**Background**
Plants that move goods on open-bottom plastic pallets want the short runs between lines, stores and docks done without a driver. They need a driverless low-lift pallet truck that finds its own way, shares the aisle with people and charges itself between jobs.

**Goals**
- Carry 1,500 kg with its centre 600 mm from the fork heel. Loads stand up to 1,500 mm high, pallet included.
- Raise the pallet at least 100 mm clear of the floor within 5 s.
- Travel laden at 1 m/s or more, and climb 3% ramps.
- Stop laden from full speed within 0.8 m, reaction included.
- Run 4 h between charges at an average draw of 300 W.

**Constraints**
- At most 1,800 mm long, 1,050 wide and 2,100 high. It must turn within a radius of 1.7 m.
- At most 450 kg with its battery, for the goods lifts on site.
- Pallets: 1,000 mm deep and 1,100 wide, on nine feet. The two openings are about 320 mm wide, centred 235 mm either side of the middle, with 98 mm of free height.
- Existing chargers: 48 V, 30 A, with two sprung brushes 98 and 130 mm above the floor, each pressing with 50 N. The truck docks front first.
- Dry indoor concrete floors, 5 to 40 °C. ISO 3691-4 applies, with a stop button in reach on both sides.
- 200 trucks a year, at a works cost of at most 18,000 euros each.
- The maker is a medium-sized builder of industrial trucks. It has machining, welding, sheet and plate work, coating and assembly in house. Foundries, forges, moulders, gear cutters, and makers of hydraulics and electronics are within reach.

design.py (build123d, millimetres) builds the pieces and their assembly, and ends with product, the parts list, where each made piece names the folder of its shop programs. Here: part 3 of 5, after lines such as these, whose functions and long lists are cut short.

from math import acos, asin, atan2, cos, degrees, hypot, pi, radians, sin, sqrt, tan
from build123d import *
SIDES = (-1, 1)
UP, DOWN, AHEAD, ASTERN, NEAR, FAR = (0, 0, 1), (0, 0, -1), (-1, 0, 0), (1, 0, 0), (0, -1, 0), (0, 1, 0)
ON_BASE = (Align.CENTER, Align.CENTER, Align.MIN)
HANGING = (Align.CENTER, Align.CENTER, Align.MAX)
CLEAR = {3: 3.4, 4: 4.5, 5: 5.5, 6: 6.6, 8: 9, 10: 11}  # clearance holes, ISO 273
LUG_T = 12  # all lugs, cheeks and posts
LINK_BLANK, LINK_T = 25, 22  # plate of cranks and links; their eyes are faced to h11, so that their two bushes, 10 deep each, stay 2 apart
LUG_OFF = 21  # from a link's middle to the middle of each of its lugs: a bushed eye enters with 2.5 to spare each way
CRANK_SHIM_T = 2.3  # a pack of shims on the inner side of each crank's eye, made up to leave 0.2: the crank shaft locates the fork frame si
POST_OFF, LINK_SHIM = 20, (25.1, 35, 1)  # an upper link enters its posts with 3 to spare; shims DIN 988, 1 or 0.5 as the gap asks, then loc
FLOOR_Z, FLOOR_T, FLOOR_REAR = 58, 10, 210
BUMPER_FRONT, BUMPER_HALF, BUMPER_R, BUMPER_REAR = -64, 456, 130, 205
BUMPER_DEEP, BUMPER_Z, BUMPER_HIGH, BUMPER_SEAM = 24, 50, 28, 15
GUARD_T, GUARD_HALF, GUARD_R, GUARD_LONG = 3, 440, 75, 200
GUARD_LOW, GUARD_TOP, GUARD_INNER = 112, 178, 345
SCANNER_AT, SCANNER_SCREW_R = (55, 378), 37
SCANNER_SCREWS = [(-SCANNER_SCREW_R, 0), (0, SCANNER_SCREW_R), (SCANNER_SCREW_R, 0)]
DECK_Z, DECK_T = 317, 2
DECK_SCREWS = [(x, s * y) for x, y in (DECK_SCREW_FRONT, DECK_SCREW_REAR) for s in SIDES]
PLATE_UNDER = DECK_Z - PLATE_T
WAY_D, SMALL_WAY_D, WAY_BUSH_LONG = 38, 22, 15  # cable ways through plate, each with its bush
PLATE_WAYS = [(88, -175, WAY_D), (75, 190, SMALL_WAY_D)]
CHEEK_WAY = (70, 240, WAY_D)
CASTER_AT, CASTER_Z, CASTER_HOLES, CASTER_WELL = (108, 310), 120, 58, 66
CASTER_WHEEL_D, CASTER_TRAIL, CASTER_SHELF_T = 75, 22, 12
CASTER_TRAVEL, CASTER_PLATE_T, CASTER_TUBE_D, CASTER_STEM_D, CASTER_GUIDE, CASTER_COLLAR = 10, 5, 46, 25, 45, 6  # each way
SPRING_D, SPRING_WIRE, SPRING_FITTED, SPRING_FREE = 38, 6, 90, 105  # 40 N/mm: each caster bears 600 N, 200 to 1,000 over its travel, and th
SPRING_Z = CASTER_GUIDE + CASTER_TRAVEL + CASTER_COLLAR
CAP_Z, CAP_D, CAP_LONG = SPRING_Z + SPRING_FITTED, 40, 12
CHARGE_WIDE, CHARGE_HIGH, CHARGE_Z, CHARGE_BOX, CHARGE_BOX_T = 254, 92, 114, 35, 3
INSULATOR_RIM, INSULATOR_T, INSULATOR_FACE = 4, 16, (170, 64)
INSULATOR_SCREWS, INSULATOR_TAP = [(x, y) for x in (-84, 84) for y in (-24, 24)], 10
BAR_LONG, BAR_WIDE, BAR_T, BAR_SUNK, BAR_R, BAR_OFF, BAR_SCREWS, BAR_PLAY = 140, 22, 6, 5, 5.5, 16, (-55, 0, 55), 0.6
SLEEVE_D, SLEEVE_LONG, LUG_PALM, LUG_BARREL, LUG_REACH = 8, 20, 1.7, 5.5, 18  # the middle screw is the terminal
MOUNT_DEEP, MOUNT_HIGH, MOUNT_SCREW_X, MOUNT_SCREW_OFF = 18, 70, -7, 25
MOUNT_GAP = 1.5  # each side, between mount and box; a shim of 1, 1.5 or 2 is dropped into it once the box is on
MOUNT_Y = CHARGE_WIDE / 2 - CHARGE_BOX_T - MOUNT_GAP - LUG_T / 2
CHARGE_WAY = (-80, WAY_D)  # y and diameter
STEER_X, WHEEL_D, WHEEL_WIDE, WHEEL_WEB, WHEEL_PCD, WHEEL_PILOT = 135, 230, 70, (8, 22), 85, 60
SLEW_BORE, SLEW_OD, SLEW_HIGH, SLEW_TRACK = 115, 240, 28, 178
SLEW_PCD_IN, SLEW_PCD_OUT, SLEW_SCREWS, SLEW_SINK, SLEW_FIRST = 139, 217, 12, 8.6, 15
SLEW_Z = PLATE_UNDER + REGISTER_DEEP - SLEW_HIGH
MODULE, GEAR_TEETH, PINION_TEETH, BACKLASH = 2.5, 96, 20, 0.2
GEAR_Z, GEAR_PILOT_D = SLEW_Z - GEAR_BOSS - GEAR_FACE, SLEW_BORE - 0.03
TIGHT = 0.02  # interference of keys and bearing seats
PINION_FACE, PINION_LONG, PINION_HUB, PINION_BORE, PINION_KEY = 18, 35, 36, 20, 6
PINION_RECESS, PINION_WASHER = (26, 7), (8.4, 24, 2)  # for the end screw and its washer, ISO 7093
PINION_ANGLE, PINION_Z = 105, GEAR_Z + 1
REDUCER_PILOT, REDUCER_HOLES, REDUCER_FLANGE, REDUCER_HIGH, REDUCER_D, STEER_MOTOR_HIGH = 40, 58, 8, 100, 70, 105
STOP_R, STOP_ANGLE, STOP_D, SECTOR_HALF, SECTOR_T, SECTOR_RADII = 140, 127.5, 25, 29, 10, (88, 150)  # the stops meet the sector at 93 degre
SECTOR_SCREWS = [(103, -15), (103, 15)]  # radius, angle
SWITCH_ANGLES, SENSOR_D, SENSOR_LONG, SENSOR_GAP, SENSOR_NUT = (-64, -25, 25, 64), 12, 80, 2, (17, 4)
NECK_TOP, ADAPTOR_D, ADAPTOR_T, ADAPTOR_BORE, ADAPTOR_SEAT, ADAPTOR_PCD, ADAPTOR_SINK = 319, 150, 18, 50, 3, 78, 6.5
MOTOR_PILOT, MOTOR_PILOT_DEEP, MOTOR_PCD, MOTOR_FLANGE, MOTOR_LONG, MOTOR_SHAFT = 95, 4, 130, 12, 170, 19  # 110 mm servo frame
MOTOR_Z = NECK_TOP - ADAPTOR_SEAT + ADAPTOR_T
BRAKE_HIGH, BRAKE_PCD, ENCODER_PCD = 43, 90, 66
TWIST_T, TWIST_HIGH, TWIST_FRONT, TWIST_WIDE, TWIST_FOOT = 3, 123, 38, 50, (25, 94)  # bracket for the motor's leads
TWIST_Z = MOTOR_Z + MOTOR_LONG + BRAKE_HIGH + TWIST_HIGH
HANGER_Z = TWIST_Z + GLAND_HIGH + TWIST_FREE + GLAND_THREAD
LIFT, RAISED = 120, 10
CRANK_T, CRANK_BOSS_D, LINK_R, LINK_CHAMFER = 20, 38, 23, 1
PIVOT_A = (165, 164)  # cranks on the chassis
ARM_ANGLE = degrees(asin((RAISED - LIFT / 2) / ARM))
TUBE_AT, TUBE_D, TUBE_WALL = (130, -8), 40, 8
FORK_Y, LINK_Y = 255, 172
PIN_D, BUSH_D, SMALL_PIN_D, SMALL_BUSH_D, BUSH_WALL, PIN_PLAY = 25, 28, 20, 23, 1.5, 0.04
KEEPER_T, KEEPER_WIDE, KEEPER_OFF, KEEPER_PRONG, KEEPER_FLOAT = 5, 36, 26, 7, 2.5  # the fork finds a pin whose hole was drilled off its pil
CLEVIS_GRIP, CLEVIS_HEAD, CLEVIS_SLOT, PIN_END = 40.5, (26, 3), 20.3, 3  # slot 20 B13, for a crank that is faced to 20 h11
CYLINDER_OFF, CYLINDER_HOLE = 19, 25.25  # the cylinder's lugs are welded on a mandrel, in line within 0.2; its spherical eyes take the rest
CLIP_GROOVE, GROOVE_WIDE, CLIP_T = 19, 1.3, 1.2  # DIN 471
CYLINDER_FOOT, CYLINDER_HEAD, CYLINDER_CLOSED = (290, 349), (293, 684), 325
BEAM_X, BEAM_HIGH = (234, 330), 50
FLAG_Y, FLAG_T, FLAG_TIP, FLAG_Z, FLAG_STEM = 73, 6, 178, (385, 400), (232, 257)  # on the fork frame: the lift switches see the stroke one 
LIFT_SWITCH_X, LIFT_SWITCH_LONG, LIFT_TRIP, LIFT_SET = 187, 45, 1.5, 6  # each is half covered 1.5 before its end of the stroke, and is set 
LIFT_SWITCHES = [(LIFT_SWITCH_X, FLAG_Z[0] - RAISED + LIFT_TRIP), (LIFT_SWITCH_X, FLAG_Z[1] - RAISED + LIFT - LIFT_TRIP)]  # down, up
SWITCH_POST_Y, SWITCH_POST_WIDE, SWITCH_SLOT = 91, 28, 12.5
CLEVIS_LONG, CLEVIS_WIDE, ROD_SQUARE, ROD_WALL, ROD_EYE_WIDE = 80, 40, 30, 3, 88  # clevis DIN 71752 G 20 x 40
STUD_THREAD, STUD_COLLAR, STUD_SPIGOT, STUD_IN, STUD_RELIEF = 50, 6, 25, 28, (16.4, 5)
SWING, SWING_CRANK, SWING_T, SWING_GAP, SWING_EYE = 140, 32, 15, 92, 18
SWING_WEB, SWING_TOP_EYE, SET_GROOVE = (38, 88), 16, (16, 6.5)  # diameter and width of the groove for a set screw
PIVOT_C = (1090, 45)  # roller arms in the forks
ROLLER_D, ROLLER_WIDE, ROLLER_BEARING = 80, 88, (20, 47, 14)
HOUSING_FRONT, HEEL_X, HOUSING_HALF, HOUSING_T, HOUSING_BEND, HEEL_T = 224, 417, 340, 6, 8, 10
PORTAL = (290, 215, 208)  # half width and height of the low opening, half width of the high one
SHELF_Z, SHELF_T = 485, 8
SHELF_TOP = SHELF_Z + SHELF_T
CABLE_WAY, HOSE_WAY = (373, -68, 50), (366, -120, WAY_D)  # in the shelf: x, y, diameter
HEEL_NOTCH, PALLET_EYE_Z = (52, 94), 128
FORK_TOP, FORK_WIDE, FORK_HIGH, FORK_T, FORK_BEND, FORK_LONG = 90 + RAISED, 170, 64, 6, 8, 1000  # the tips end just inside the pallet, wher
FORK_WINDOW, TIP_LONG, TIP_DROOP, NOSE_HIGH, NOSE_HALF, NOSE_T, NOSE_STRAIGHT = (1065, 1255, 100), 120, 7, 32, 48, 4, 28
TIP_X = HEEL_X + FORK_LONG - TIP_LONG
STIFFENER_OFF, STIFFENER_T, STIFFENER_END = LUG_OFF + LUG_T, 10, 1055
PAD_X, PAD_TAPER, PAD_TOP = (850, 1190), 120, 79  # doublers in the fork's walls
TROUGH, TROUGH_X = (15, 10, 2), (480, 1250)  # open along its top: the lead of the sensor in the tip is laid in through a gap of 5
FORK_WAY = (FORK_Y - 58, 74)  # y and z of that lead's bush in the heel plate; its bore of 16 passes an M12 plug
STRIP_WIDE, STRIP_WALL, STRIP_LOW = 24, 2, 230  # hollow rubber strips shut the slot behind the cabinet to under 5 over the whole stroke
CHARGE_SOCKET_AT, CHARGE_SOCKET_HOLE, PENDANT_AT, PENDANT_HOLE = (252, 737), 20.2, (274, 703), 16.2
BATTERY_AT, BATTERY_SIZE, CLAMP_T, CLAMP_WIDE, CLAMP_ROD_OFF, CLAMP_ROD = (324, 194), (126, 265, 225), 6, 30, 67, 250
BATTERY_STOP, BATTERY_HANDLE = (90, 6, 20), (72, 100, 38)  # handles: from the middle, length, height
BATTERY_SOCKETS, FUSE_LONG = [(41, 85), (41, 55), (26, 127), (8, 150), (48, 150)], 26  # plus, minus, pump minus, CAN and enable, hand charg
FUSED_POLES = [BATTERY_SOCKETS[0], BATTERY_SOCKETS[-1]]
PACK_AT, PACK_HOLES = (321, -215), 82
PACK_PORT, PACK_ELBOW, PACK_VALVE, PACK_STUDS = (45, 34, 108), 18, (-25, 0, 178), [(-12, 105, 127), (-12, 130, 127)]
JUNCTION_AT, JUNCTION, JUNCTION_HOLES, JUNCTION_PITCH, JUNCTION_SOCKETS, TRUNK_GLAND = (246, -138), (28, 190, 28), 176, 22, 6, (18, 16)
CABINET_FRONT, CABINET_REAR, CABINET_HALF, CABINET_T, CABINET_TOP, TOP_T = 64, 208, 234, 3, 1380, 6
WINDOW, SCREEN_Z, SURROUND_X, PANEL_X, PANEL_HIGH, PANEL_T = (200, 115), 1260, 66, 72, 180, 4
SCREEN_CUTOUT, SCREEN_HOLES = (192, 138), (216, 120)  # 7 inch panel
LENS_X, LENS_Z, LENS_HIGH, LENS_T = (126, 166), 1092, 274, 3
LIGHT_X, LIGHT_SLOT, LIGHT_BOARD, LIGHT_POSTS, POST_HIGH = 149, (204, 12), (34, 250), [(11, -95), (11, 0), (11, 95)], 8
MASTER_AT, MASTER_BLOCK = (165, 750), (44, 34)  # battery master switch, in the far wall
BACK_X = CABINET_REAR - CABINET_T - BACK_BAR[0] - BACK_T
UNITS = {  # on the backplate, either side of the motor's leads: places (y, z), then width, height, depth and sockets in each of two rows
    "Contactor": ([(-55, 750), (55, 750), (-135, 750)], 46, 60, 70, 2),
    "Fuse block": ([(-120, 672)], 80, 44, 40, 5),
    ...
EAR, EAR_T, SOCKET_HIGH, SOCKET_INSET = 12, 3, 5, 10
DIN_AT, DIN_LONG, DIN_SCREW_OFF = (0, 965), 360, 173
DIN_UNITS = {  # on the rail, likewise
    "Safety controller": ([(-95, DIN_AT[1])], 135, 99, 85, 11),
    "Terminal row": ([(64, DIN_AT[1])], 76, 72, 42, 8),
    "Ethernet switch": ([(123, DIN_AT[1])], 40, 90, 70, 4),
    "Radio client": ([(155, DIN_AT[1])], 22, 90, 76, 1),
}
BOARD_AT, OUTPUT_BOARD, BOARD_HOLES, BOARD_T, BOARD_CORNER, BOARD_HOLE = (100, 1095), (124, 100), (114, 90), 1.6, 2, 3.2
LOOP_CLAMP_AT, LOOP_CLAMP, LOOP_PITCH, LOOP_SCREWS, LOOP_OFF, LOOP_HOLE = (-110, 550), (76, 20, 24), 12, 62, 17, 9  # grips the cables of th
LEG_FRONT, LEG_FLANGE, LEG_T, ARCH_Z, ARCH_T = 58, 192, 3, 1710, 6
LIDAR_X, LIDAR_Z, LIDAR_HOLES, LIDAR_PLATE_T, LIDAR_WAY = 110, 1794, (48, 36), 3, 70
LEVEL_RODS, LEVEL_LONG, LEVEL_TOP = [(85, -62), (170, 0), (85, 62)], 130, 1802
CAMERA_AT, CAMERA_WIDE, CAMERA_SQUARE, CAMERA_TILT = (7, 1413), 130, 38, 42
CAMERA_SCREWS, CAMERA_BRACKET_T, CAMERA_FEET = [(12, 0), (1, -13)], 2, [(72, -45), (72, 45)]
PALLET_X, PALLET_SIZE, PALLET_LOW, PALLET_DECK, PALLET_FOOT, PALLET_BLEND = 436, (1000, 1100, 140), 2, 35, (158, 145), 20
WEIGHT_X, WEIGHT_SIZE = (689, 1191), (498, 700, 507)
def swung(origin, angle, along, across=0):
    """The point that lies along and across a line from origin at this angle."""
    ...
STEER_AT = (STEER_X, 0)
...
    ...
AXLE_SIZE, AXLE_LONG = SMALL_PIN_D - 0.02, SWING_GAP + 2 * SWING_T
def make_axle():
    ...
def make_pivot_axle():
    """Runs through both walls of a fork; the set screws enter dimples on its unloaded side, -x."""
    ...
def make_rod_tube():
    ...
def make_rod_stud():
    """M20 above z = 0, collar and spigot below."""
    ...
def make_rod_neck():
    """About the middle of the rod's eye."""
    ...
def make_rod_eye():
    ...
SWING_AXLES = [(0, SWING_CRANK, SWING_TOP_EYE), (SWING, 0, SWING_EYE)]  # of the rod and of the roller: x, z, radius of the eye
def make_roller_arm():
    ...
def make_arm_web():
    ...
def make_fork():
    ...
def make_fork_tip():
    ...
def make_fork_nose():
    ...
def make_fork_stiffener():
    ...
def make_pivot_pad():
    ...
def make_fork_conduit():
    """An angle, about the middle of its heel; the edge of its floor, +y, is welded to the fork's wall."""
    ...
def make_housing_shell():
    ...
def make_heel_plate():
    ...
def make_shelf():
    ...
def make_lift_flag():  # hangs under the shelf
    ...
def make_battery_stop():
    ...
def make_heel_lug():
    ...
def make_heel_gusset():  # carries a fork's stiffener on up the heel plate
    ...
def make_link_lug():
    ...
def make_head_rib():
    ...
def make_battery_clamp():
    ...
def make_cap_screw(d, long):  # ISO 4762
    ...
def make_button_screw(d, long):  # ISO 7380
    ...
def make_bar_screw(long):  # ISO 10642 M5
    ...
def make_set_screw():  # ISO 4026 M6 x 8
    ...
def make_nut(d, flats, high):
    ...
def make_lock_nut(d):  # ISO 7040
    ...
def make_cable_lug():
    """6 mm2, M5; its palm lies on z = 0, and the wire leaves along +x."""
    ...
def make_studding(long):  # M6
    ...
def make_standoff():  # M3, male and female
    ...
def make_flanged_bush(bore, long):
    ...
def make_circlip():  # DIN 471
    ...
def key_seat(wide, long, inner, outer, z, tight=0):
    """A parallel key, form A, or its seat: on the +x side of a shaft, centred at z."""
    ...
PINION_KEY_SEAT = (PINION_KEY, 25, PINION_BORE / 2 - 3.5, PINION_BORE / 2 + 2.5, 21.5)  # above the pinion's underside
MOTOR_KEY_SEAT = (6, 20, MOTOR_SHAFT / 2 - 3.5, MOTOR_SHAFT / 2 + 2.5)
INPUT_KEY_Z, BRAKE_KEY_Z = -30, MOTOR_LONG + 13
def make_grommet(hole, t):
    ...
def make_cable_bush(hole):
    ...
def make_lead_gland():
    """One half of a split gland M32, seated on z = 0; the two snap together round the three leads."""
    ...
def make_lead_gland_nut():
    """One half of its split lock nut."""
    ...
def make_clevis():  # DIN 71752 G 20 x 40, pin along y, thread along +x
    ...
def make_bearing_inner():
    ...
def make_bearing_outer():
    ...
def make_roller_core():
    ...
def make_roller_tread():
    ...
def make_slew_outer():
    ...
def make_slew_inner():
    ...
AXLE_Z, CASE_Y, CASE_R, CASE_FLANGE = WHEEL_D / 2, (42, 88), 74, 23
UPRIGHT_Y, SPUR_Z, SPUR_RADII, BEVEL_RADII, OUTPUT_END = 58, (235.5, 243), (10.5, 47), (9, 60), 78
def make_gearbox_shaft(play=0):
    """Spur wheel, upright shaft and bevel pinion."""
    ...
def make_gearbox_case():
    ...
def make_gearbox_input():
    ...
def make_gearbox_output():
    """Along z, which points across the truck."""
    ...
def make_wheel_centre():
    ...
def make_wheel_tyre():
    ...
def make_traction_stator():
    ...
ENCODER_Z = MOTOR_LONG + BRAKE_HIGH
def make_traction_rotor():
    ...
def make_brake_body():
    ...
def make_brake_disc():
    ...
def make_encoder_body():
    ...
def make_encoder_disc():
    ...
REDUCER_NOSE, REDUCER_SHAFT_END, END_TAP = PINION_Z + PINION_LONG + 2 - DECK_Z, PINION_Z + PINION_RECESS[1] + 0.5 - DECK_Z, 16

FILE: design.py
SERVO_HOLES = circle_of(70, 4)  # 60 mm servo frame, turned 45 degrees to clear the reducer's own screws


def make_reducer_case():
    with BuildPart() as case:
        with BuildSketch():
            RectangleRounded(REDUCER_HOLES + 14, REDUCER_HOLES + 14, 6)
            with Locations(grid(REDUCER_HOLES, REDUCER_HOLES)):
                Circle(CLEAR[6] / 2, mode=Mode.SUBTRACT)
        extrude(amount=REDUCER_FLANGE)
        Cylinder((REDUCER_PILOT - 0.04) / 2, -REDUCER_NOSE, align=HANGING)
        Cylinder(REDUCER_D / 2, REDUCER_HIGH - 18, align=ON_BASE)
        with BuildSketch(Plane.XY.offset(REDUCER_HIGH)):
            RectangleRounded(60, 60, 6, rotation=45)
            with Locations(SERVO_HOLES):
                Circle(2, mode=Mode.SUBTRACT)
        extrude(amount=-18)
        add(turned((0, REDUCER_NOSE), (14.1, REDUCER_NOSE), (14.1, 29.8), (27.2, 29.8), (27.2, 67.2), (7.05, 67.2), (7.05, REDUCER_HIGH - 4), (25, REDUCER_HIGH - 4), (25, REDUCER_HIGH), (0, REDUCER_HIGH)), mode=Mode.SUBTRACT)
    return case.part


def make_reducer_output():
    r, shoulder = (PINION_BORE - 0.02) / 2, REDUCER_NOSE - 2
    with BuildPart() as output:
        add(turned((0, REDUCER_SHAFT_END), (r - 0.5, REDUCER_SHAFT_END), (r, REDUCER_SHAFT_END + 0.5), (r, shoulder), (14, shoulder), (14, 30), (27, 30), (27, 67), (0, 67)))
        add(key_seat(*PINION_KEY_SEAT[:4], PINION_Z - DECK_Z + PINION_KEY_SEAT[4], TIGHT), mode=Mode.SUBTRACT)
        with Locations((0, 0, REDUCER_SHAFT_END)):
            Cylinder(8 / 2, END_TAP, align=ON_BASE, mode=Mode.SUBTRACT)
    return output.part


def make_reducer_input():
    return turned((0, 67.5), (7, 67.5), (7, REDUCER_HIGH - 5), (5.5, REDUCER_HIGH - 5), (5.5, 73), (0, 73))


def make_steering_stator():
    with BuildPart() as motor:
        with BuildSketch():
            RectangleRounded(60, 60, 6, rotation=45)
            with Locations(SERVO_HOLES):
                Circle(CLEAR[4] / 2, mode=Mode.SUBTRACT)
        extrude(amount=7)
        Cylinder(24.98, 3, align=HANGING)
        with BuildSketch(Plane.XY.offset(7)):
            RegularPolygon(30, 8, major_radius=False, rotation=22.5)
        extrude(amount=STEER_MOTOR_HIGH - 32)
        Cylinder(28, STEER_MOTOR_HIGH, align=ON_BASE)  # the encoder's cap
        add(turned((0, -3), (5.55, -3), (5.55, 14), (15, 14), (15, 66), (5.55, 66), (5.55, 90), (0, 90)), mode=Mode.SUBTRACT)
    return motor.part


def make_steering_rotor():
    return turned((0, -25), (5.5, -25), (5.5, 14.2), (14.5, 14.2), (14.5, 65.8), (5.5, 65.8), (5.5, 88), (0, 88))


def make_sensor(long=SENSOR_LONG):
    """An M12 barrel; its face is at z = 0."""
    return turned((0, 0), (SENSOR_D / 2 - 0.5, 0), (SENSOR_D / 2, 0.5), (SENSOR_D / 2, long - 10), (4.5, long - 10), (4.5, long), (0, long))


def make_caster_plate():
    with BuildPart() as plate:
        with BuildSketch():
            RectangleRounded(CASTER_HOLES + 18, CASTER_HOLES + 18, 8)
            with Locations(grid(CASTER_HOLES, CASTER_HOLES)):
                Circle(CLEAR[8] / 2, mode=Mode.SUBTRACT)
        extrude(amount=-CASTER_PLATE_T)
        top, guide, room = CAP_Z + CAP_LONG, CASTER_STEM_D / 2 + 0.05, CAP_D / 2
        Cylinder(CASTER_TUBE_D / 2, top, align=ON_BASE)
        add(turned((0, -CASTER_PLATE_T), (guide, -CASTER_PLATE_T), (guide, CASTER_GUIDE), (room, CASTER_GUIDE), (room, top), (0, top)), mode=Mode.SUBTRACT)
    return plate.part


def make_caster_cap():
    """Screwed down onto the tube, it preloads the spring."""
    with BuildPart() as cap:
        with BuildSketch():
            RegularPolygon(12, 6, major_radius=False)
        extrude(amount=CAP_LONG + 8)
        add(turned((0, 0), (CAP_D / 2, 0), (CAP_D / 2, CAP_LONG), (CASTER_TUBE_D / 2, CAP_LONG), (CASTER_TUBE_D / 2, CAP_LONG + 2), (0, CAP_LONG + 2)))
    return cap.part


def make_caster_stem():
    """Its swivel head stops against the plate, its collar against the guide."""
    r, head, collar = CASTER_STEM_D / 2, -CASTER_PLATE_T - CASTER_TRAVEL, SPRING_D / 2 + 0.5
    return turned((0, -31), (13, -31), (13, -27), (8, -27), (8, -20), (28, -20), (28, head), (r, head), (r, SPRING_Z - CASTER_COLLAR), (collar, SPRING_Z - CASTER_COLLAR),
                  (collar, SPRING_Z), (r, SPRING_Z), (r, SPRING_Z + 15), (0, SPRING_Z + 15))


def make_caster_spring():
    return ring(SPRING_D - 2 * SPRING_WIRE, SPRING_D, 0, SPRING_FITTED)


CASTER_AXLE_Z = CASTER_WHEEL_D / 2 - CASTER_Z

def make_caster_fork():
    with BuildPart() as fork:
        add(turned((8.1, -20.1), (28, -20.1), (28, -34), (13.2, -34), (13.2, -26.9), (8.1, -26.9)))
        with BuildSketch(Plane.XZ):
            add(around((CASTER_TRAIL, CASTER_AXLE_Z, 12), (18, -38, 6), (-18, -38, 6)))
        extrude(amount=22, both=True)
        with Locations((0, 0, -40)):
            Box(120, 34, 90, align=HANGING, mode=Mode.SUBTRACT)
        with Locations((CASTER_TRAIL, 0, CASTER_AXLE_Z)):
            Cylinder(6, 44, rotation=(90, 0, 0))
    return fork.part


def make_caster_wheel():
    r = CASTER_WHEEL_D / 2
    return turned((6.05, -16.7), (12, -16.7), (12, -16), (r, -16, 5), (r, 16, 5), (12, 16), (12, 16.7), (6.05, 16.7))


EYE_WIDE, CYLINDER_PORT = 23, (62, 76, 14)  # along the barrel, out from it, length of the elbow


def cylinder_eye(x, way):
    with BuildPart() as eye:
        with BuildSketch(Plane.XZ):
            add(around((x, 0, 25), (x + way * 31, -way * 19, 0), (x + way * 31, way * 19, 0)))
            with Locations((x, 0)):
                Circle(PIN_D / 2 + 0.05, mode=Mode.SUBTRACT)
        extrude(amount=EYE_WIDE / 2, both=True)
        with Locations([Location((x, 0, 0), (s * 90, 0, 0)) for s in SIDES]):  # the spherical bearing's outer ring lies sunk in the eye
            add(ring(30, 42, 8, EYE_WIDE), mode=Mode.SUBTRACT)
    return eye.part


def make_cylinder_barrel():
    """The foot pin is at the origin, the rod points along +x."""
    front = CYLINDER_CLOSED - 42
    with BuildPart() as barrel:
        with BuildSketch():
            add(outline((31, 0), (31, 30, 2), (front, 30, 2), (front, 15.05), (51 + 40 + LIFT, 15.05), (51 + 40 + LIFT, 25), (51, 25), (51, 0)))
        revolve(axis=Axis.X)
        add(cylinder_eye(0, 1))
        along, out, elbow = CYLINDER_PORT
        with Locations((along, 0, -27)):  # G3/8 port and its elbow
            Cylinder(8, out - 19, align=HANGING)
        with BuildSketch(Plane.XY.offset(-34)):  # hose burst valve
            with Locations((along, 0)):
                RegularPolygon(11, 6, major_radius=False)
        extrude(amount=-24)
        with Locations((along, 0, -out)):
            Cylinder(7.5, elbow, rotation=(0, -90, 0), align=ON_BASE)
    return barrel.part


def make_cylinder_rod():
    """Drawn closed."""
    with BuildPart() as rod:
        with BuildSketch():
            add(outline((51.1, 0), (51.1, 24.95), (90.8, 24.95), (90.8, 15), (CYLINDER_CLOSED - 31, 15), (CYLINDER_CLOSED - 31, 0)))
        revolve(axis=Axis.X)
        add(cylinder_eye(CYLINDER_CLOSED, -1))
    return rod.part


def make_power_pack():
    with BuildPart() as pack:
        Box(112, 40, 130, align=ON_BASE)  # valve block
        with BuildSketch(Plane.XZ.offset(20)):  # tank
            with Locations((0, 70)):
                RectangleRounded(124, 124, 25)
        extrude(amount=88)
        with BuildSketch(Plane.XZ.offset(-20)):  # motor
            with Locations((-12, 72)):
                Circle(44)
        extrude(amount=-135)
        with Locations((0, -70, 130)):  # filler
            Cylinder(16, 18, align=ON_BASE)
        with Locations(PACK_VALVE):  # lowering valve
            Cylinder(17, 48, align=HANGING)
        with Locations(PACK_PORT):  # G3/8 pressure port
            Cylinder(10, 14, rotation=(90, 0, 0), align=ON_BASE)
            Cylinder(5, HOSE_WAY[1] - PACK_AT[1] - PACK_PORT[1], rotation=(-90, 0, 0), align=ON_BASE)  # steel pipe
        with Locations((PACK_PORT[0], HOSE_WAY[1] - PACK_AT[1], PACK_PORT[2] + 8)):  # elbow: the hose leaves straight down
            Cylinder(8, PACK_ELBOW + 8, align=HANGING)
        with Locations(PACK_STUDS):
            Cylinder(6, 26)
        with Locations([(s * PACK_HOLES / 2, 0) for s in SIDES]):
            Cylinder(5, 20, align=ON_BASE, mode=Mode.SUBTRACT)
    return pack.part


def make_battery():
    with BuildPart() as battery:
        Box(*BATTERY_SIZE, align=ON_BASE)
        fillet(battery.edges(), 4)
        with Locations([(x, -BATTERY_SIZE[1] / 2, z) for x, z in BATTERY_SOCKETS]):
            Box(16, 2 * SOCKET_HIGH, 16)
        with BuildSketch(Plane.XZ.offset(BATTERY_SIZE[1] / 2 + SOCKET_HIGH)):  # both plus poles are tapped for their fuses
            with Locations(FUSED_POLES):
                Circle(8 / 2)
        extrude(amount=-14, mode=Mode.SUBTRACT)
        off, long, high = BATTERY_HANDLE
        with BuildSketch(Plane.YZ):  # two carrying handles
            with Locations([(s * off, BATTERY_SIZE[2]) for s in SIDES]):
                RectangleRounded(long, 2 * high, 14)
                RectangleRounded(long - 16, 2 * high - 16, 6, mode=Mode.SUBTRACT)
        extrude(amount=8, both=True)
    return battery.part


def make_battery_fuse():
    """Its stud points to -z."""
    with BuildPart() as fuse:
        with BuildSketch():
            RegularPolygon(11, 6, major_radius=False)
        extrude(amount=FUSE_LONG)
        Cylinder(8 / 2, 12, align=HANGING)
    return fuse.part


def junction_port(k):
    """The y of a socket; the trunk's gland follows the last."""
    return (k - JUNCTION_SOCKETS / 2) * JUNCTION_PITCH


def make_junction_box():
    wide, long, high = JUNCTION
    with BuildPart() as box:
        with BuildSketch():
            RectangleRounded(wide, long, 4)
            with Locations([(0, s * JUNCTION_HOLES / 2) for s in SIDES]):
                Circle(CLEAR[4] / 2, mode=Mode.SUBTRACT)
        extrude(amount=high)
        with Locations([(0, junction_port(k)) for k in range(JUNCTION_SOCKETS)]):
            Cylinder(6, high + SOCKET_HIGH, align=ON_BASE)
        with Locations((0, junction_port(JUNCTION_SOCKETS))):
            Cylinder(TRUNK_GLAND[0] / 2, high + TRUNK_GLAND[1], align=ON_BASE)
    return box.part


# ---------------------------------------------------------------- electrics and sensors
def sockets(name):
    """Keyed sockets on a unit's front."""
    _, wide, _, deep, count = {**UNITS, **DIN_UNITS}[name]
    half = min(wide / count - 1.5, 15) / 2
    with BuildPart() as rows:
        with BuildSketch(Plane.XY.offset(deep)):
            with Locations([p for row in unit_sockets(name) for p in row]):
                add(outline((-half, -half), (half, -half), (half, half / 2), (half / 2, half), (-half, half)))
        extrude(amount=SOCKET_HIGH)
    return rows.part


def make_unit(name):
    """A cased unit with two ears; its base is on z = 0."""
    _, wide, high, deep, _ = UNITS[name]
    with BuildPart() as unit:
        with BuildSketch():
            RectangleRounded(wide + 2 * EAR, high, 3)
            with Locations(unit_screws(name)):
                Circle(CLEAR[4] / 2, mode=Mode.SUBTRACT)
        extrude(amount=EAR_T)
        Box(wide, high, deep, align=ON_BASE)
        if wide > 100:  # cooling fins
            with Locations((0, 0, deep)):
                with GridLocations(10, 0, wide // 10 - 1, 1):
                    Box(5, high - 44, 6, align=HANGING, mode=Mode.SUBTRACT)
        add(sockets(name))
    return unit.part


DIN_WIDE, DIN_HIGH = 35, 7.5  # EN 60715


def make_din_rail():
    with BuildPart() as rail:
        with BuildSketch(Plane.YZ):
            add(folded([(-DIN_WIDE / 2, DIN_HIGH - 1), (-13.5, DIN_HIGH - 1), (-13.5, 0), (13.5, 0), (13.5, DIN_HIGH - 1), (DIN_WIDE / 2, DIN_HIGH - 1)], 1, 0.8))
        extrude(amount=DIN_LONG / 2, both=True)
        with Locations([(s * DIN_SCREW_OFF, 0) for s in SIDES]):
            Cylinder(CLEAR[4] / 2, 4, mode=Mode.SUBTRACT)
    return rail.part


def make_din_unit(name):
    _, wide, high, deep, _ = DIN_UNITS[name]
    edge = DIN_WIDE / 2
    with BuildPart() as unit:
        with BuildSketch(Plane.YZ):
            half = [(edge, DIN_HIGH), (edge, DIN_HIGH - 1), (edge - 0.6, DIN_HIGH - 1), (edge + 0.4, 3), (edge + 1.6, 3), (edge + 1.6, DIN_HIGH + 8), (edge + 3, DIN_HIGH + 8), (edge + 3, 3),
                    (high / 2, 3), (high / 2, 0.6 * deep), (high / 4, 0.6 * deep), (high / 4, deep)]
            add(outline(*half, *[(-a, b) for a, b in half[::-1]]))
        extrude(amount=wide / 2, both=True)
        add(sockets(name))
    return unit.part


def make_screen_body():
    deep = PANEL_X - SURROUND_X - 0.5
    with BuildPart() as screen:
        with BuildSketch():
            RectangleRounded(SCREEN_HOLES[0] + 14, 146, 5)
            with Locations(grid(*SCREEN_HOLES)):
                Circle(CLEAR[4] / 2, mode=Mode.SUBTRACT)
        extrude(amount=deep)
        Box(SCREEN_CUTOUT[0] - 2, SCREEN_CUTOUT[1] - 2, 28, align=HANGING)
        with Locations((0, 0, deep)):
            Box(176, 100, 1.5, align=HANGING, mode=Mode.SUBTRACT)
    return screen.part


def make_screen_glass():
    with BuildPart() as glass:
        with Locations((0, 0, PANEL_X - SURROUND_X - 2)):
            Box(176, 100, 1.2, align=ON_BASE)
    return glass.part


def make_panel_barrel(d, collar, high, deep):
    """The threaded body of a panel fitting; its collar seats on z = 0."""
    return turned((0, -deep), (d / 2, -deep), (d / 2, 0), (collar / 2, 0), (collar / 2, high, min(1.2, high / 2)), (0, high))


def make_stop_head():
    return turned((0, 11), (9, 11), (9, 20), (20, 20, 1.5), (20, 34, 5), (13, 36), (0, 36))


def make_contact_block():
    with BuildPart() as block:
        with Locations((0, 0, -13)):
            Box(29.5, 29.5, 6, align=HANGING)
            Box(20, 38, 34, align=HANGING)
    return block.part


def make_key():
    """The key in its lock, with its ring and the spare; -y is down."""
    with BuildPart() as key:
        with BuildSketch(Plane.YZ):
            add(outline((-3.5, 8), (3.5, 8), (3.5, 20), (10, 24, 3), (10, 46, 6), (-10, 46, 6), (-10, 24, 3), (-3.5, 20)))
        extrude(amount=1.1, both=True)
        with Locations((0, -12, 42)):
            Torus(13, 0.9)
        with BuildSketch(Plane.YZ):
            add(outline((-22, 33, 5), (-22, 51, 5), (-40, 51, 3), (-43, 45.5), (-68, 45.5, 2), (-68, 38.5, 2), (-43, 38.5), (-40, 33, 3)))
        extrude(amount=1.1, both=True)
    return key.part


def make_start_cap():
    return turned((0, 2), (9.5, 2), (9.5, 4, 1), (0, 4))


def make_socket_cap():
    """Pushed over the collar of the charging socket."""
    with BuildPart() as cap:
        with BuildSketch():
            RectangleRounded(26, 38, 6)
        extrude(amount=7)
        with Locations((0, 0, 7)):
            Box(5, 30, 3, align=ON_BASE)
        Cylinder(23 / 2, 4, align=ON_BASE, mode=Mode.SUBTRACT)
    return cap.part


def make_master_switch():
    """Its neck passes through the wall from inside."""
    with BuildPart() as switch:
        add(turned((0, -13), (16, -13), (16, -CABINET_T), (11, -CABINET_T), (11, 8), (4, 8), (4, -4), (0, -4)))
        with Locations((0, 0, -13)):
            Box(MASTER_BLOCK[0], MASTER_BLOCK[0], MASTER_BLOCK[1], align=HANGING)
    return switch.part


def make_master_handle():
    with BuildPart() as handle:
        with BuildSketch(Plane.XY.offset(8)):
            SlotOverall(44, 10, rotation=90)
        extrude(amount=14)
        add(turned((0, -4), (4, -4), (4, 8), (0, 8)))  # its stem is pushed into the switch
    return handle.part


def make_antenna():
    return turned((0, -12), (6, -12), (6, 0), (21, 0), (20, 15, 7), (0, 15))


def make_scanner():
    with BuildPart() as scanner:
        add(turned((0, -103), (24, -103, 3), (26, -68), (30, -68), (30, -6), (43, -6), (43, 0), (0, 0)))
        with Locations(circle_of(2 * SCANNER_SCREW_R, 4)):
            Cylinder(2, 6, align=HANGING, mode=Mode.SUBTRACT)
    return scanner.part


def make_lidar_body():
    with BuildPart() as lidar:
        with BuildSketch():
            RectangleRounded(65, 65, 8)
        extrude(amount=28)
        Cylinder(27, 38, align=ON_BASE)
        with Locations(grid(*LIDAR_HOLES)):
            Cylinder(1.5, 7, align=ON_BASE, mode=Mode.SUBTRACT)
    return lidar.part


def make_lidar_window():
    return turned((0, 38), (22, 38), (22, 60.5, 21), (0, 60.5))


def camera_face():
    """The camera's front, about its middle; z is its line of sight."""
    sight = Vector(-cos(radians(CAMERA_TILT)), 0, -sin(radians(CAMERA_TILT)))
    return Plane(sight * CAMERA_SQUARE / 2, x_dir=NEAR, z_dir=sight)


def make_camera_body():
    with BuildPart() as camera:
        with BuildSketch(camera_face()):
            RectangleRounded(CAMERA_WIDE, CAMERA_SQUARE, 2)
        extrude(amount=-CAMERA_SQUARE)
        with BuildSketch(camera_face()):
            RectangleRounded(96, 24, 3)
        extrude(amount=-2, mode=Mode.SUBTRACT)
        with BuildSketch(camera_face()):  # heads of the bezel's screws
            with Locations([(s * 30, -15.5) for s in SIDES]):
                Circle(2.5)
                RegularPolygon(1.2, 6, mode=Mode.SUBTRACT)
        extrude(amount=1.2)
        for s in SIDES:
            with BuildSketch(Plane.XZ.offset(s * CAMERA_WIDE / 2)):
                with Locations(CAMERA_SCREWS):
                    Circle(2)
            extrude(amount=-s * 9, mode=Mode.SUBTRACT)
    return camera.part


def make_camera_window():
    with BuildPart() as window:
        with BuildSketch(camera_face().offset(-2)):
            RectangleRounded(96, 24, 3)
            with GridLocations(30, 0, 3, 1):  # two imagers and the projector
                RectangleRounded(16, 17, 2, mode=Mode.SUBTRACT)
        extrude(amount=1.5)
    return window.part


def make_bumper():
    with BuildPart() as bumper:
        with BuildSketch():
            add(folded([c[:2] for c in bumper_line(0, BUMPER_REAR)], BUMPER_DEEP, BUMPER_R - BUMPER_DEEP))
        extrude(amount=BUMPER_HIGH / 2, both=True)
        outer = bumper.edges().filter_by(Axis.Z, reverse=True).filter_by(lambda e: e.center().X < BUMPER_FRONT + 1 or abs(e.center().Y) > BUMPER_HALF - 1 or e.geom_type == GeomType.CIRCLE and e.radius > BUMPER_R - 1)
        fillet(outer, 10)
        with BuildSketch(Plane.XY.offset(BUMPER_HIGH / 2)):  # the seam between the hollow nose and its foot
            add(folded([c[:2] for c in bumper_line(BUMPER_SEAM, BUMPER_REAR)], 2, BUMPER_R - BUMPER_SEAM - 2))
        extrude(amount=-1.5, mode=Mode.SUBTRACT)
    return bumper.part


# ---------------------------------------------------------------- the load
def make_pallet():
    long, wide, high = PALLET_SIZE
    under = Plane.XY.offset(high - PALLET_DECK)
    with BuildPart() as pallet:
        with BuildSketch(under):
            Rectangle(2 * long, 2 * wide)
        extrude(amount=PALLET_DECK)
        with BuildSketch(under):  # nine feet, blended into the deck
            with GridLocations((long - 16 - PALLET_FOOT[0]) / 2, (wide - 16 - PALLET_FOOT[1]) / 2, 3, 3):
                RectangleRounded(*PALLET_FOOT, 26)
        extrude(amount=PALLET_DECK - high, taper=1)
        fillet([e for w in pallet.faces().sort_by(SortBy.AREA)[-2].inner_wires() for e in w.edges()], PALLET_BLEND)
        fillet(pallet.edges().group_by(Axis.Z)[0], 8)
        with BuildSketch():
            RectangleRounded(long - 12, wide - 12, 26)
        extrude(amount=high, mode=Mode.INTERSECT)
        with BuildSketch(Plane.XY.offset(high)):  # rim
            RectangleRounded(long, wide, 30)
        extrude(amount=-12)
        with Locations([(s * long / 4, 0, FORK_TOP - PALLET_LOW) for s in SIDES]):  # ribs that the forks take; set down, they clear the lowered forks by 8
            Box(60, wide - 300, 20, align=ON_BASE)
    return pallet.part


def make_test_weight():
    long, wide, high = WEIGHT_SIZE
    with BuildPart() as weight:
        with BuildSketch(Plane.YZ):
            half = [(wide / 2, 0), (wide / 2, high), (125, high), (125, high - 170)]
            add(outline(*half, *[(-a, b) for a, b in half[::-1]]))
        extrude(amount=long / 2, both=True)
        fillet(weight.edges().filter_by(Axis.Z).filter_by(lambda e: abs(e.center().Y) > 200), 12)
        with Locations((0, 0, high - 30)):  # lifting bar
            Cylinder(18, 260, rotation=(90, 0, 0))
    return weight.part


# ---------------------------------------------------------------- places
def facing(point, way, x_dir=None):
    """Puts a piece's z along way."""
    return Plane(point, x_dir=x_dir or (FAR if abs(way[0]) > 0.9 else ASTERN), z_dir=way).location


def tilted(at, y, angle=0):
    """A place in the side view: at is (x, z), and the piece's x rises by angle."""
    return Location((at[0], y, at[1]), (0, -angle, 0))


def across(at, y, s):
    """On a transverse axis through (x, z), pointing to side s."""
    return facing((at[0], y, at[1]), (0, s, 0))


def on_side(s, z=0):
    """A piece that is drawn on the +y side about z = 0, or turned over for the other side."""
    return Location((0, 0, z), (0 if s > 0 else 180, 0, 0))


def on_backplate(y, z, off=0):
    return facing((BACK_X - off, y, z), AHEAD, NEAR)


def on_wall(x, z, s=-1, off=0, half=CABINET_HALF):
    """On the outside of a side wall, pointing out."""
    return facing((x, s * (half + off), z), (0, s, 0), (-s, 0, 0))


def in_wall(x, z, s=-1, off=0):
    """On the inside of the cabinet's side wall, pointing in."""
    return facing((x, s * (CABINET_HALF - CABINET_T - off), z), (0, -s, 0))


if __name__ == "__main__":
    steer = Pos(*STEER_AT)
    motor = Pos(*STEER_AT, MOTOR_Z)
    reducer = Pos(*PINION_AT, DECK_Z)
    mesh = Rot(0, 0, PINION_ANGLE + 180 + 180 / PINION_TEETH)
    wheel = facing((STEER_X, 0, AXLE_Z), FAR)
    charge = facing((-CHARGE_BOX, 0, CHARGE_Z), AHEAD, NEAR)
    screen = facing((PANEL_X, 0, SCREEN_Z), AHEAD, NEAR)
    loop_clamp = facing((CABINET_REAR - CABINET_T, *LOOP_CLAMP_AT), AHEAD, NEAR)
    casters = [Pos(CASTER_AT[0], s * CASTER_AT[1], CASTER_Z) for s in SIDES]
    cranks = [tilted(PIVOT_A, s * FORK_Y, ARM_ANGLE) for s in SIDES]
    rods = [tilted(PIVOT_E, s * FORK_Y, ROD_ANGLE) for s in SIDES]
    swings = [tilted(PIVOT_C, s * FORK_Y, SWING_ANGLE) for s in SIDES]
    tips = [tilted((TIP_X, FORK_TOP - FORK_T), s * FORK_Y, -TIP_DROOP) for s in SIDES]
    battery, stop_off = Pos(*BATTERY_AT, SHELF_TOP), [(size + BATTERY_STOP[1] + 1) / 2 for size in BATTERY_SIZE]
    pole_y = -BATTERY_SIZE[1] / 2 - SOCKET_HIGH
    cylinder = tilted(CYLINDER_FOOT, 0, CYLINDER_ANGLE)
    light_boards = [facing((LIGHT_X, s * (CABINET_HALF - CABINET_T - POST_HIGH - BOARD_T), LENS_Z), (0, s, 0)) for s in SIDES]
    lug_face, post_face, arm_y, pad_y = LUG_OFF + LUG_T / 2, POST_OFF + LUG_T / 2, (SWING_GAP + SWING_T) / 2, FORK_WIDE / 2 - FORK_T - SWING_T / 2
    pivots = [(at, s * y, s) for at, y in ((PIVOT_A, FORK_Y), (PIVOT_B, FORK_Y), (LINK_A, LINK_Y), (LINK_B, LINK_Y)) for s in SIDES]
    pivots += [(CYLINDER_FOOT, 0, -1), (CYLINDER_HEAD, 0, -1)]
    faces = {LINK_A: post_face, CYLINDER_FOOT: CYLINDER_OFF + LUG_T / 2, CYLINDER_HEAD: CYLINDER_OFF + LUG_T / 2}
    pins = [facing((at[0], y - s * faces.get(at, lug_face), at[1]), (0, -s, 0), (cos(radians(KEEPER_ANGLES[at])), 0, sin(radians(KEEPER_ANGLES[at])))) for at, y, s in pivots]  # each keeper lies on the side toward the middle, or on the far one
    clevis_pins = [across(PIVOT_E, s * (FORK_Y + CLEVIS_WIDE / 2), s) for s in SIDES]
    bar_top, lug_z = INSULATOR_T - BAR_SUNK + BAR_T, INSULATOR_T - BAR_SUNK - SLEEVE_LONG
    set_screw, set_out = make_set_screw(), SET_GROOVE[0] / 2 + 7.99
    steer_switches = [swung(STEER_AT, a, STOP_R) for a in SWITCH_ANGLES]
    lift_switch_y = FLAG_Y + FLAG_T / 2 + SENSOR_GAP
    trough_y, strip_y = FORK_Y - FORK_WIDE / 2 + FORK_T + TROUGH[0], PORTAL[2] + STRIP_WIDE / 2
    glands = [steer * Location((0, 0, z), (0, 0, turn)) for z in (TWIST_Z, HANGER_Z) for turn in (0, 180)]
    nose_eyes = [t * facing((TIP_LONG - 2, 0, -NOSE_HIGH / 2), AHEAD) for t in tips]
    rod_nuts = [Pos(x, y, z) for z in (ARCH_Z - ARCH_T - 5.2, LIDAR_Z - LIDAR_PLATE_T - 5.2, LIDAR_Z) for x, y in LEVEL_RODS]

    def copies(piece, places):
        return [place * piece for place in places]

    def screws(piece, points, way):
        return [facing(p, way) * piece for p in points]

    sensor, sensor_nut, standoff, guard_skirt, guard_top = make_sensor(), make_nut(SENSOR_D, *SENSOR_NUT), make_standoff(), make_guard_skirt(), make_guard_top()
    panel_nut, contacts, motor_key = make_nut(22, 26, 6), make_contact_block(), key_seat(*MOTOR_KEY_SEAT, 0)

    assembly = Compound(children=[
        Pos() * make_base_shell(),  # Base shell
        Pos(0, 0, FLOOR_Z) * make_floor_plate(),  # Floor plate
        Pos(0, 0, BUMPER_Z) * make_bumper_rail(),  # Bumper rail
        *copies(guard_skirt, [on_side(s, (GUARD_LOW + GUARD_TOP) / 2) for s in SIDES]),  # Guard skirt
        *copies(guard_top, [on_side(s, GUARD_TOP - GUARD_T / 2) for s in SIDES]),  # Guard top
        *copies(make_cheek(), [Pos(0, s * (FORK_Y - LUG_OFF)) for s in SIDES]),  # Cheek
        *copies(make_crank_lug(), [Pos(0, s * (FORK_Y + LUG_OFF)) for s in SIDES]),  # Crank lug
        *copies(make_caster_shelf(), [on_side(s, CASTER_Z + CASTER_SHELF_T / 2) for s in SIDES]),  # Caster shelf
        Pos(0, 0, PLATE_UNDER) * make_drive_plate(),  # Drive plate
        *copies(make_deck_tie(), [on_side(s, DECK_Z - LUG_T / 2) for s in SIDES]),  # Deck tie
        *copies(make_link_post(), [Pos(0, y) for y in pairs_at(LINK_Y, POST_OFF)]),  # Link post
        *copies(make_cylinder_beam(), [Pos(x, 0, DECK_Z) for x in BEAM_X]),  # Cylinder beam
        *copies(make_cylinder_lug(), [Pos(0, s * CYLINDER_OFF) for s in SIDES]),  # Cylinder lug
        Pos(0, SWITCH_POST_Y) * make_switch_post(),  # Switch post
        *copies(make_steering_stop(), [Pos(*swung(STEER_AT, s * STOP_ANGLE, STOP_R), PLATE_UNDER - STOP_LONG) for s in SIDES]),  # Steering stop
        *copies(make_charge_mount(), [Pos(0, s * MOUNT_Y, CHARGE_Z) for s in SIDES]),  # Charge mount
        Pos(0, 0, DECK_Z + DECK_T / 2) * make_deck_cover(),  # Deck cover
        *screws(make_button_screw(5, 10), [(x, y, DECK_Z + DECK_T) for x, y in DECK_SCREWS], UP),  # Deck screw
        Pos(0, 0, BUMPER_Z) * make_bumper(),  # Bumper
        *copies(make_scanner(), [Pos(SCANNER_AT[0], s * SCANNER_AT[1], GUARD_TOP - GUARD_T) for s in SIDES]),  # Safety scanner
        *screws(make_button_screw(4, 8), [(SCANNER_AT[0] + x, s * (SCANNER_AT[1] + y), GUARD_TOP) for s in SIDES for x, y in SCANNER_SCREWS], UP),  # Scanner screw
        Pos(0, 0, CHARGE_Z) * make_charge_box(),  # Charge box
        *copies(make_charge_shim(), [Pos(0, s * (MOUNT_Y + (LUG_T + MOUNT_GAP) / 2), CHARGE_Z) for s in SIDES]),  # Charge shim
        charge * make_charge_insulator(),  # Charge insulator
        *copies(make_charge_bar(), [charge * Pos(0, s * BAR_OFF, INSULATOR_T - BAR_SUNK) for s in SIDES]),  # Charge bar
        *copies(make_bar_screw(25), [charge * Pos(x, y, bar_top - 0.05) for x, y in BAR_FIXINGS]),  # Bar screw
        *copies(ring(5.3, 10, 0, 1), [charge * Pos(x, y, -1) for x, y in BAR_FIXINGS]),  # Bar washer
        *copies(make_bar_screw(35), [charge * Pos(x, y, bar_top - 0.05) for x, y in BAR_TERMINALS]),  # Terminal screw
        *copies(ring(5.3, SLEEVE_D, 0, SLEEVE_LONG), [charge * Pos(x, y, lug_z) for x, y in BAR_TERMINALS]),  # Terminal sleeve
        *copies(make_cable_lug(), [charge * facing((x, y, lug_z), DOWN) for x, y in BAR_TERMINALS]),  # Cable lug
        *copies(make_lock_nut(5), [charge * facing((x, y, z), DOWN) for z, places in ((-1, BAR_FIXINGS), (lug_z - LUG_PALM, BAR_TERMINALS)) for x, y in places]),  # Bar lock nut
        *copies(make_cap_screw(4, 12), [charge * facing((x, y, -CHARGE_BOX_T), DOWN) for x, y in INSULATOR_SCREWS]),  # Insulator screw
        *copies(make_button_screw(5, 12), [across((MOUNT_SCREW_X, CHARGE_Z + k * MOUNT_SCREW_OFF), s * CHARGE_WIDE / 2, s) for s in SIDES for k in SIDES]),  # Charge box screw
        *copies(make_cable_bush(WAY_D), [Pos(*PLATE_WAYS[0][:2], DECK_Z), *[across(CHEEK_WAY, s * (FORK_Y - lug_face), -s) for s in SIDES], facing((0, CHARGE_WAY[0], CHARGE_Z), AHEAD), Pos(*HOSE_WAY[:2], SHELF_TOP)]),  # Cable bush
        *copies(make_cable_bush(SMALL_WAY_D), [Pos(*PLATE_WAYS[1][:2], DECK_Z), *[facing((HEEL_IN, s * FORK_WAY[0], FORK_WAY[1]), AHEAD) for s in SIDES]]),  # Small cable bush
        *copies(make_caster_plate(), casters),  # Caster plate
        *copies(make_caster_stem(), casters),  # Caster stem
        *copies(make_caster_spring(), [c * Pos(0, 0, SPRING_Z) for c in casters]),  # Caster spring
        *copies(make_caster_cap(), [c * Pos(0, 0, CAP_Z) for c in casters]),  # Caster cap
        *copies(make_caster_fork(), casters),  # Caster fork
        *copies(make_caster_wheel(), [c * facing((CASTER_TRAIL, 0, CASTER_AXLE_Z), FAR) for c in casters]),  # Caster wheel
        *copies(make_cap_screw(8, 16), [c * facing((x, y, -CASTER_PLATE_T), DOWN) for c in casters for x, y in grid(CASTER_HOLES, CASTER_HOLES)]),  # Caster screw
        steer * facing((0, 0, SLEW_Z + SLEW_HIGH), DOWN) * make_slew_outer(),  # Slewing outer ring
        steer * Pos(0, 0, SLEW_Z) * make_slew_inner(),  # Slewing inner ring
        *screws(make_cap_screw(8, 30), [(x, y, SLEW_Z + SLEW_SINK) for x, y in circle_of(SLEW_PCD_OUT, SLEW_SCREWS, SLEW_FIRST, STEER_AT)], DOWN),  # Outer ring screw
        *screws(make_cap_screw(8, 50), [(x, y, SLEW_Z + SLEW_HIGH - SLEW_SINK) for x, y in circle_of(SLEW_PCD_IN, SLEW_SCREWS, 0, STEER_AT)], UP),  # Inner ring screw
        steer * Pos(0, 0, GEAR_Z) * make_ring_gear(),  # Ring gear
        steer * Pos(0, 0, GEAR_Z) * make_stop_sector(),  # Stop sector
        *screws(make_cap_screw(8, 25), [(*swung(STEER_AT, a, r), GEAR_Z - SECTOR_T) for r, a in SECTOR_SCREWS], DOWN),  # Sector screw
        steer * make_gearbox_case(),  # Gearbox case
        steer * make_gearbox_input(),  # Gearbox input
        steer * Pos(0, UPRIGHT_Y) * make_gearbox_shaft(),  # Gearbox shaft
        wheel * make_gearbox_output(),  # Gearbox output
        wheel * make_wheel_centre(),  # Drive wheel
        wheel * make_wheel_tyre(),  # Drive tyre
        *copies(make_cap_screw(10, 30), [wheel * facing((x, y, WHEEL_WEB[0]), DOWN) for x, y in circle_of(WHEEL_PCD, 5)]),  # Wheel screw

        motor * Pos(0, 0, -ADAPTOR_T) * make_motor_adaptor(),  # Motor adaptor
        *screws(make_cap_screw(6, 16), [(x, y, MOTOR_Z - MOTOR_PILOT_DEEP - ADAPTOR_SINK) for x, y in circle_of(ADAPTOR_PCD, 6, 0, STEER_AT)], UP),  # Adaptor screw, thread lock
        motor * make_traction_stator(),  # Traction stator
        motor * make_traction_rotor(),  # Traction rotor
        *copies(motor_key, [motor * Pos(0, 0, z) for z in (INPUT_KEY_Z, BRAKE_KEY_Z)]),  # Motor key
        *screws(make_cap_screw(8, 25), [(x, y, MOTOR_Z + MOTOR_FLANGE) for x, y in circle_of(MOTOR_PCD, 4, 45, STEER_AT)], UP),  # Motor screw
        motor * Pos(0, 0, MOTOR_LONG) * make_brake_body(),  # Brake body
        motor * Pos(0, 0, MOTOR_LONG) * make_brake_disc(),  # Brake disc
        motor * Pos(BRAKE_PCD / 2, 0, ENCODER_Z) * make_cap_screw(5, 50),  # Brake screw
        motor * Pos(0, 0, ENCODER_Z) * make_lead_bracket(),  # Lead bracket
        *screws(make_cap_screw(5, 55), [(x, y, MOTOR_Z + ENCODER_Z + TWIST_T) for x, y in circle_of(BRAKE_PCD, 3, 0, STEER_AT)[1:]], UP),  # Long brake screw
        *copies(make_lead_gland(), glands),  # Lead gland
        *copies(make_lead_gland_nut(), [g * Pos(0, 0, -TWIST_T - 5) for g in glands]),  # Lead gland nut
        motor * Pos(0, 0, ENCODER_Z) * make_encoder_body(),  # Encoder body
        motor * Pos(0, 0, ENCODER_Z) * make_encoder_disc(),  # Encoder disc
        *screws(make_cap_screw(3, 8), [(x, y, MOTOR_Z + ENCODER_Z + 2) for x, y in circle_of(ENCODER_PCD, 2, 90, STEER_AT)], UP),  # Encoder screw, thread lock
        reducer * make_reducer_case(),  # Steering reducer case
        reducer * mesh * make_reducer_output(),  # Steering reducer output
        reducer * make_reducer_input(),  # Steering reducer input
        *copies(make_cap_screw(6, 16), [reducer * Pos(x, y, REDUCER_FLANGE) for x, y in grid(REDUCER_HOLES, REDUCER_HOLES)]),  # Reducer screw
        reducer * Pos(0, 0, REDUCER_HIGH) * make_steering_stator(),  # Steering stator
        reducer * Pos(0, 0, REDUCER_HIGH) * make_steering_rotor(),  # Steering rotor
        *copies(make_cap_screw(4, 16), [reducer * Pos(x, y, REDUCER_HIGH + 7) for x, y in SERVO_HOLES]),  # Steering motor screw
        Pos(*PINION_AT, PINION_Z) * mesh * make_pinion(),  # Pinion
        Pos(*PINION_AT, PINION_Z) * mesh * key_seat(*PINION_KEY_SEAT),  # Pinion key
        facing((*PINION_AT, PINION_Z + PINION_RECESS[1]), DOWN) * ring(*PINION_WASHER[:2], 0, PINION_WASHER[2]),  # Pinion washer
        facing((*PINION_AT, PINION_Z + PINION_RECESS[1] - PINION_WASHER[2]), DOWN) * make_button_screw(8, 16),  # Pinion screw, thread lock
        *screws(sensor, [(x, y, GEAR_Z + SENSOR_GAP) for x, y in steer_switches], UP),  # Steering switch
        *screws(sensor_nut, [(x, y, DECK_Z) for x, y in steer_switches], UP),  # Steering switch nut
        *screws(make_sensor(LIFT_SWITCH_LONG), [(x, lift_switch_y, z) for x, z in LIFT_SWITCHES], FAR),  # Lift switch
        *copies(sensor_nut, [across(at, SWITCH_POST_Y + s * FLAG_T / 2, s) for at in LIFT_SWITCHES for s in SIDES]),  # Lift switch nut
        Pos() * make_housing_shell(),  # Housing shell
        Pos(HEEL_IN) * make_heel_plate(),  # Heel plate
        Pos(0, 0, SHELF_Z) * make_shelf(),  # Shelf
        Pos(0, FLAG_Y) * make_lift_flag(),  # Lift flag
        *copies(make_battery_stop(), [battery * Pos(0, s * stop_off[1]) for s in SIDES] + [battery * Location((s * stop_off[0], -BATTERY_SIZE[1] / 4, 0), (0, 0, 90)) for s in SIDES]),  # Battery stop
        *copies(make_heel_lug(), [Pos(0, y) for y in pairs_at(FORK_Y)]),  # Heel lug
        *copies(make_heel_gusset(), [Pos(0, y) for y in pairs_at(FORK_Y, STIFFENER_OFF)]),  # Heel gusset
        *copies(make_link_lug(), [Pos(0, y) for y in pairs_at(LINK_Y)]),  # Link lug
        *copies(make_head_rib(), [Pos(0, s * CYLINDER_OFF) for s in SIDES]),  # Head rib
        *copies(make_fork(), [Pos(0, s * FORK_Y) for s in SIDES]),  # Fork
        *copies(make_fork_tip(), [t * Pos(0, 0, FORK_T / 2) for t in tips]),  # Fork tip
        *copies(make_fork_nose(), tips),  # Fork nose
        *copies(make_fork_stiffener(), [Pos(0, y) for y in pairs_at(FORK_Y, STIFFENER_OFF)]),  # Fork stiffener
        *copies(make_pivot_pad(), [Pos(0, s * FORK_Y + k * pad_y) for s in SIDES for k in SIDES]),  # Pivot pad
        *copies(make_fork_conduit(), [Location((sum(TROUGH_X) / 2, s * trough_y, PAD_TOP), (0, 0, 180 * (s > 0))) for s in SIDES]),  # Fork conduit
        *copies(sensor, nose_eyes),  # Photo sensor
        facing((HEEL_X - 1, 0, PALLET_EYE_Z), AHEAD) * make_sensor(),  # Pallet sensor
        *copies(sensor_nut, [e * Pos(0, 0, NOSE_T - 1) for e in nose_eyes] + [facing((HEEL_IN, 0, PALLET_EYE_Z), AHEAD)]),  # Photo sensor nut
        *copies(make_bell_crank(), cranks),  # Bell crank
        across(swung(PIVOT_A, ARM_ANGLE, *TUBE_AT), 0, 1) * make_torque_tube(),  # Torque tube
        *copies(make_upper_link(), [tilted(LINK_A, s * LINK_Y, ARM_ANGLE) for s in SIDES]),  # Upper link
        *copies(make_flanged_bush(PIN_D, 11.5), [across(at, y + k * LINK_T / 2, k) for at, y, _ in pivots[:8] for k in SIDES]),  # Link bush
        *copies(ring(*LINK_SHIM[:2], 0, LINK_SHIM[2]), [across(LINK_A, s * LINK_Y + k * (POST_OFF - LUG_T / 2), -k) for s in SIDES for k in SIDES]),  # Link shim
        *copies(ring(*LINK_SHIM[:2], 0, CRANK_SHIM_T), [across(at, y - s * (LUG_OFF - LUG_T / 2), s) for at, y, s in pivots[:4]]),  # Crank shim
        *copies(ring(SMALL_PIN_D, SMALL_BUSH_D, -CRANK_T / 2, CRANK_T / 2), [across(PIVOT_E, s * FORK_Y, s) for s in SIDES]),  # Crank bush
        *copies(make_link_pin(), pins),  # Link pin
        *copies(make_pin_keeper(), [p * Pos(0, 0, KEEPER_T / 2) for p in pins]),  # Pin keeper
        *copies(make_cap_screw(6, 16), [p * Pos(KEEPER_OFF, 0, KEEPER_T) for p in pins]),  # Keeper screw, thread lock
        *copies(make_clevis_pin(), clevis_pins),  # Clevis pin
        *copies(make_circlip(), [p * Pos(0, 0, -CLEVIS_GRIP - CLIP_T) for p in clevis_pins]),  # Clevis circlip
        *copies(make_clevis(), rods),  # Clevis
        *copies(make_nut(20, 30, 10), [r * facing((CLEVIS_LONG, 0, 0), ASTERN) for r in rods]),  # Rod nut
        *copies(make_rod_stud(), [r * facing((ROD_TUBE_END - ROD_TUBE_LONG - STUD_COLLAR, 0, 0), AHEAD) for r in rods]),  # Rod stud
        *copies(make_rod_tube(), [r * Pos(ROD_TUBE_END - ROD_TUBE_LONG) for r in rods]),  # Rod tube
        *copies(make_rod_neck(), [r * Pos(ROD_SPAN) for r in rods]),  # Rod neck
        *copies(make_rod_eye(), [r * facing((ROD_SPAN, 0, 0), FAR) for r in rods]),  # Rod eye
        *copies(make_flanged_bush(SMALL_PIN_D, 16.5), [across(PIVOT_F, s * FORK_Y + k * ROD_EYE_WIDE / 2, k) for s in SIDES for k in SIDES]),  # Rod bush
        *copies(make_roller_arm(), [w * Pos(0, k * arm_y) for w in swings for k in SIDES]),  # Roller arm
        *copies(make_arm_web(), swings),  # Arm web
        *copies(make_flanged_bush(SMALL_PIN_D, 16.5), [across(PIVOT_C, s * FORK_Y + k * AXLE_LONG / 2, k) for s in SIDES for k in SIDES]),  # Arm bush
        *copies(make_axle(), [w * facing((x, AXLE_LONG / 2, z), NEAR, UP) for w in swings for x, z, _ in SWING_AXLES]),  # Axle
        *copies(set_screw, [w * Pos(x, k * arm_y, z + set_out) for w in swings for x, z, _ in SWING_AXLES for k in SIDES]),  # Axle set screw
        *copies(make_pivot_axle(), [facing((PIVOT_C[0], s * FORK_Y - FORK_WIDE / 2, PIVOT_C[1]), FAR, UP) for s in SIDES]),  # Pivot axle
        *screws(set_screw, [(PIVOT_C[0], s * FORK_Y + k * pad_y, PIVOT_C[1] - set_out) for s in SIDES for k in SIDES], DOWN),  # Pivot set screw
        *copies(make_roller_core(), [across(AXLE_D, s * FORK_Y, 1) for s in SIDES]),  # Roller core
        *copies(make_roller_tread(), [across(AXLE_D, s * FORK_Y, 1) for s in SIDES]),  # Roller tread
        *copies(make_bearing_outer(), [across(AXLE_D, s * FORK_Y + k * ROLLER_WIDE / 2, -k) for s in SIDES for k in SIDES]),  # Roller bearing outer ring
        *copies(make_bearing_inner(), [across(AXLE_D, s * FORK_Y + k * ROLLER_WIDE / 2, -k) for s in SIDES for k in SIDES]),  # Roller bearing inner ring
        *copies(ring(20.1, 28, 0, 1.5), [across(AXLE_D, s * FORK_Y + k * ROLLER_WIDE / 2, k) for s in SIDES for k in SIDES]),  # Roller shim
        cylinder * make_cylinder_barrel(),  # Cylinder barrel
        cylinder * Pos(CYLINDER_SPAN - CYLINDER_CLOSED) * make_cylinder_rod(),  # Cylinder rod
        Pos(*PACK_AT, SHELF_TOP) * make_power_pack(),  # Power pack
        *screws(make_cap_screw(10, 25), [(PACK_AT[0] + s * PACK_HOLES / 2, PACK_AT[1], SHELF_Z) for s in SIDES], DOWN),  # Pack screw
        Pos(*CABLE_WAY[:2], SHELF_TOP) * make_grommet(CABLE_WAY[2], SHELF_T),  # Shelf grommet
        Pos(*JUNCTION_AT, SHELF_TOP) * make_junction_box(),  # Junction box
        *screws(make_cap_screw(4, 35), [(JUNCTION_AT[0], JUNCTION_AT[1] + s * JUNCTION_HOLES / 2, SHELF_TOP + JUNCTION[2]) for s in SIDES], UP),  # Junction box screw
        battery * make_battery(),  # Battery
        battery * across(FUSED_POLES[0], pole_y, -1) * make_battery_fuse(),  # Battery fuse
        battery * across(FUSED_POLES[1], pole_y, -1) * make_battery_fuse(),  # Charger fuse
        battery * Pos(0, 0, BATTERY_SIZE[2] + CLAMP_T / 2) * make_battery_clamp(),  # Battery clamp
        *copies(make_studding(CLAMP_ROD), [Pos(BATTERY_AT[0] + s * CLAMP_ROD_OFF, BATTERY_AT[1], SHELF_Z + CLAMP_ROD + 1) for s in SIDES]),  # Clamp rod
        *copies(make_lock_nut(6), [Pos(BATTERY_AT[0] + s * CLAMP_ROD_OFF, BATTERY_AT[1], SHELF_TOP + BATTERY_SIZE[2] + CLAMP_T) for s in SIDES]),  # Clamp nut
        on_wall(*CHARGE_SOCKET_AT, half=HOUSING_HALF) * make_panel_barrel(20, 23, 4, 16),  # Charge socket
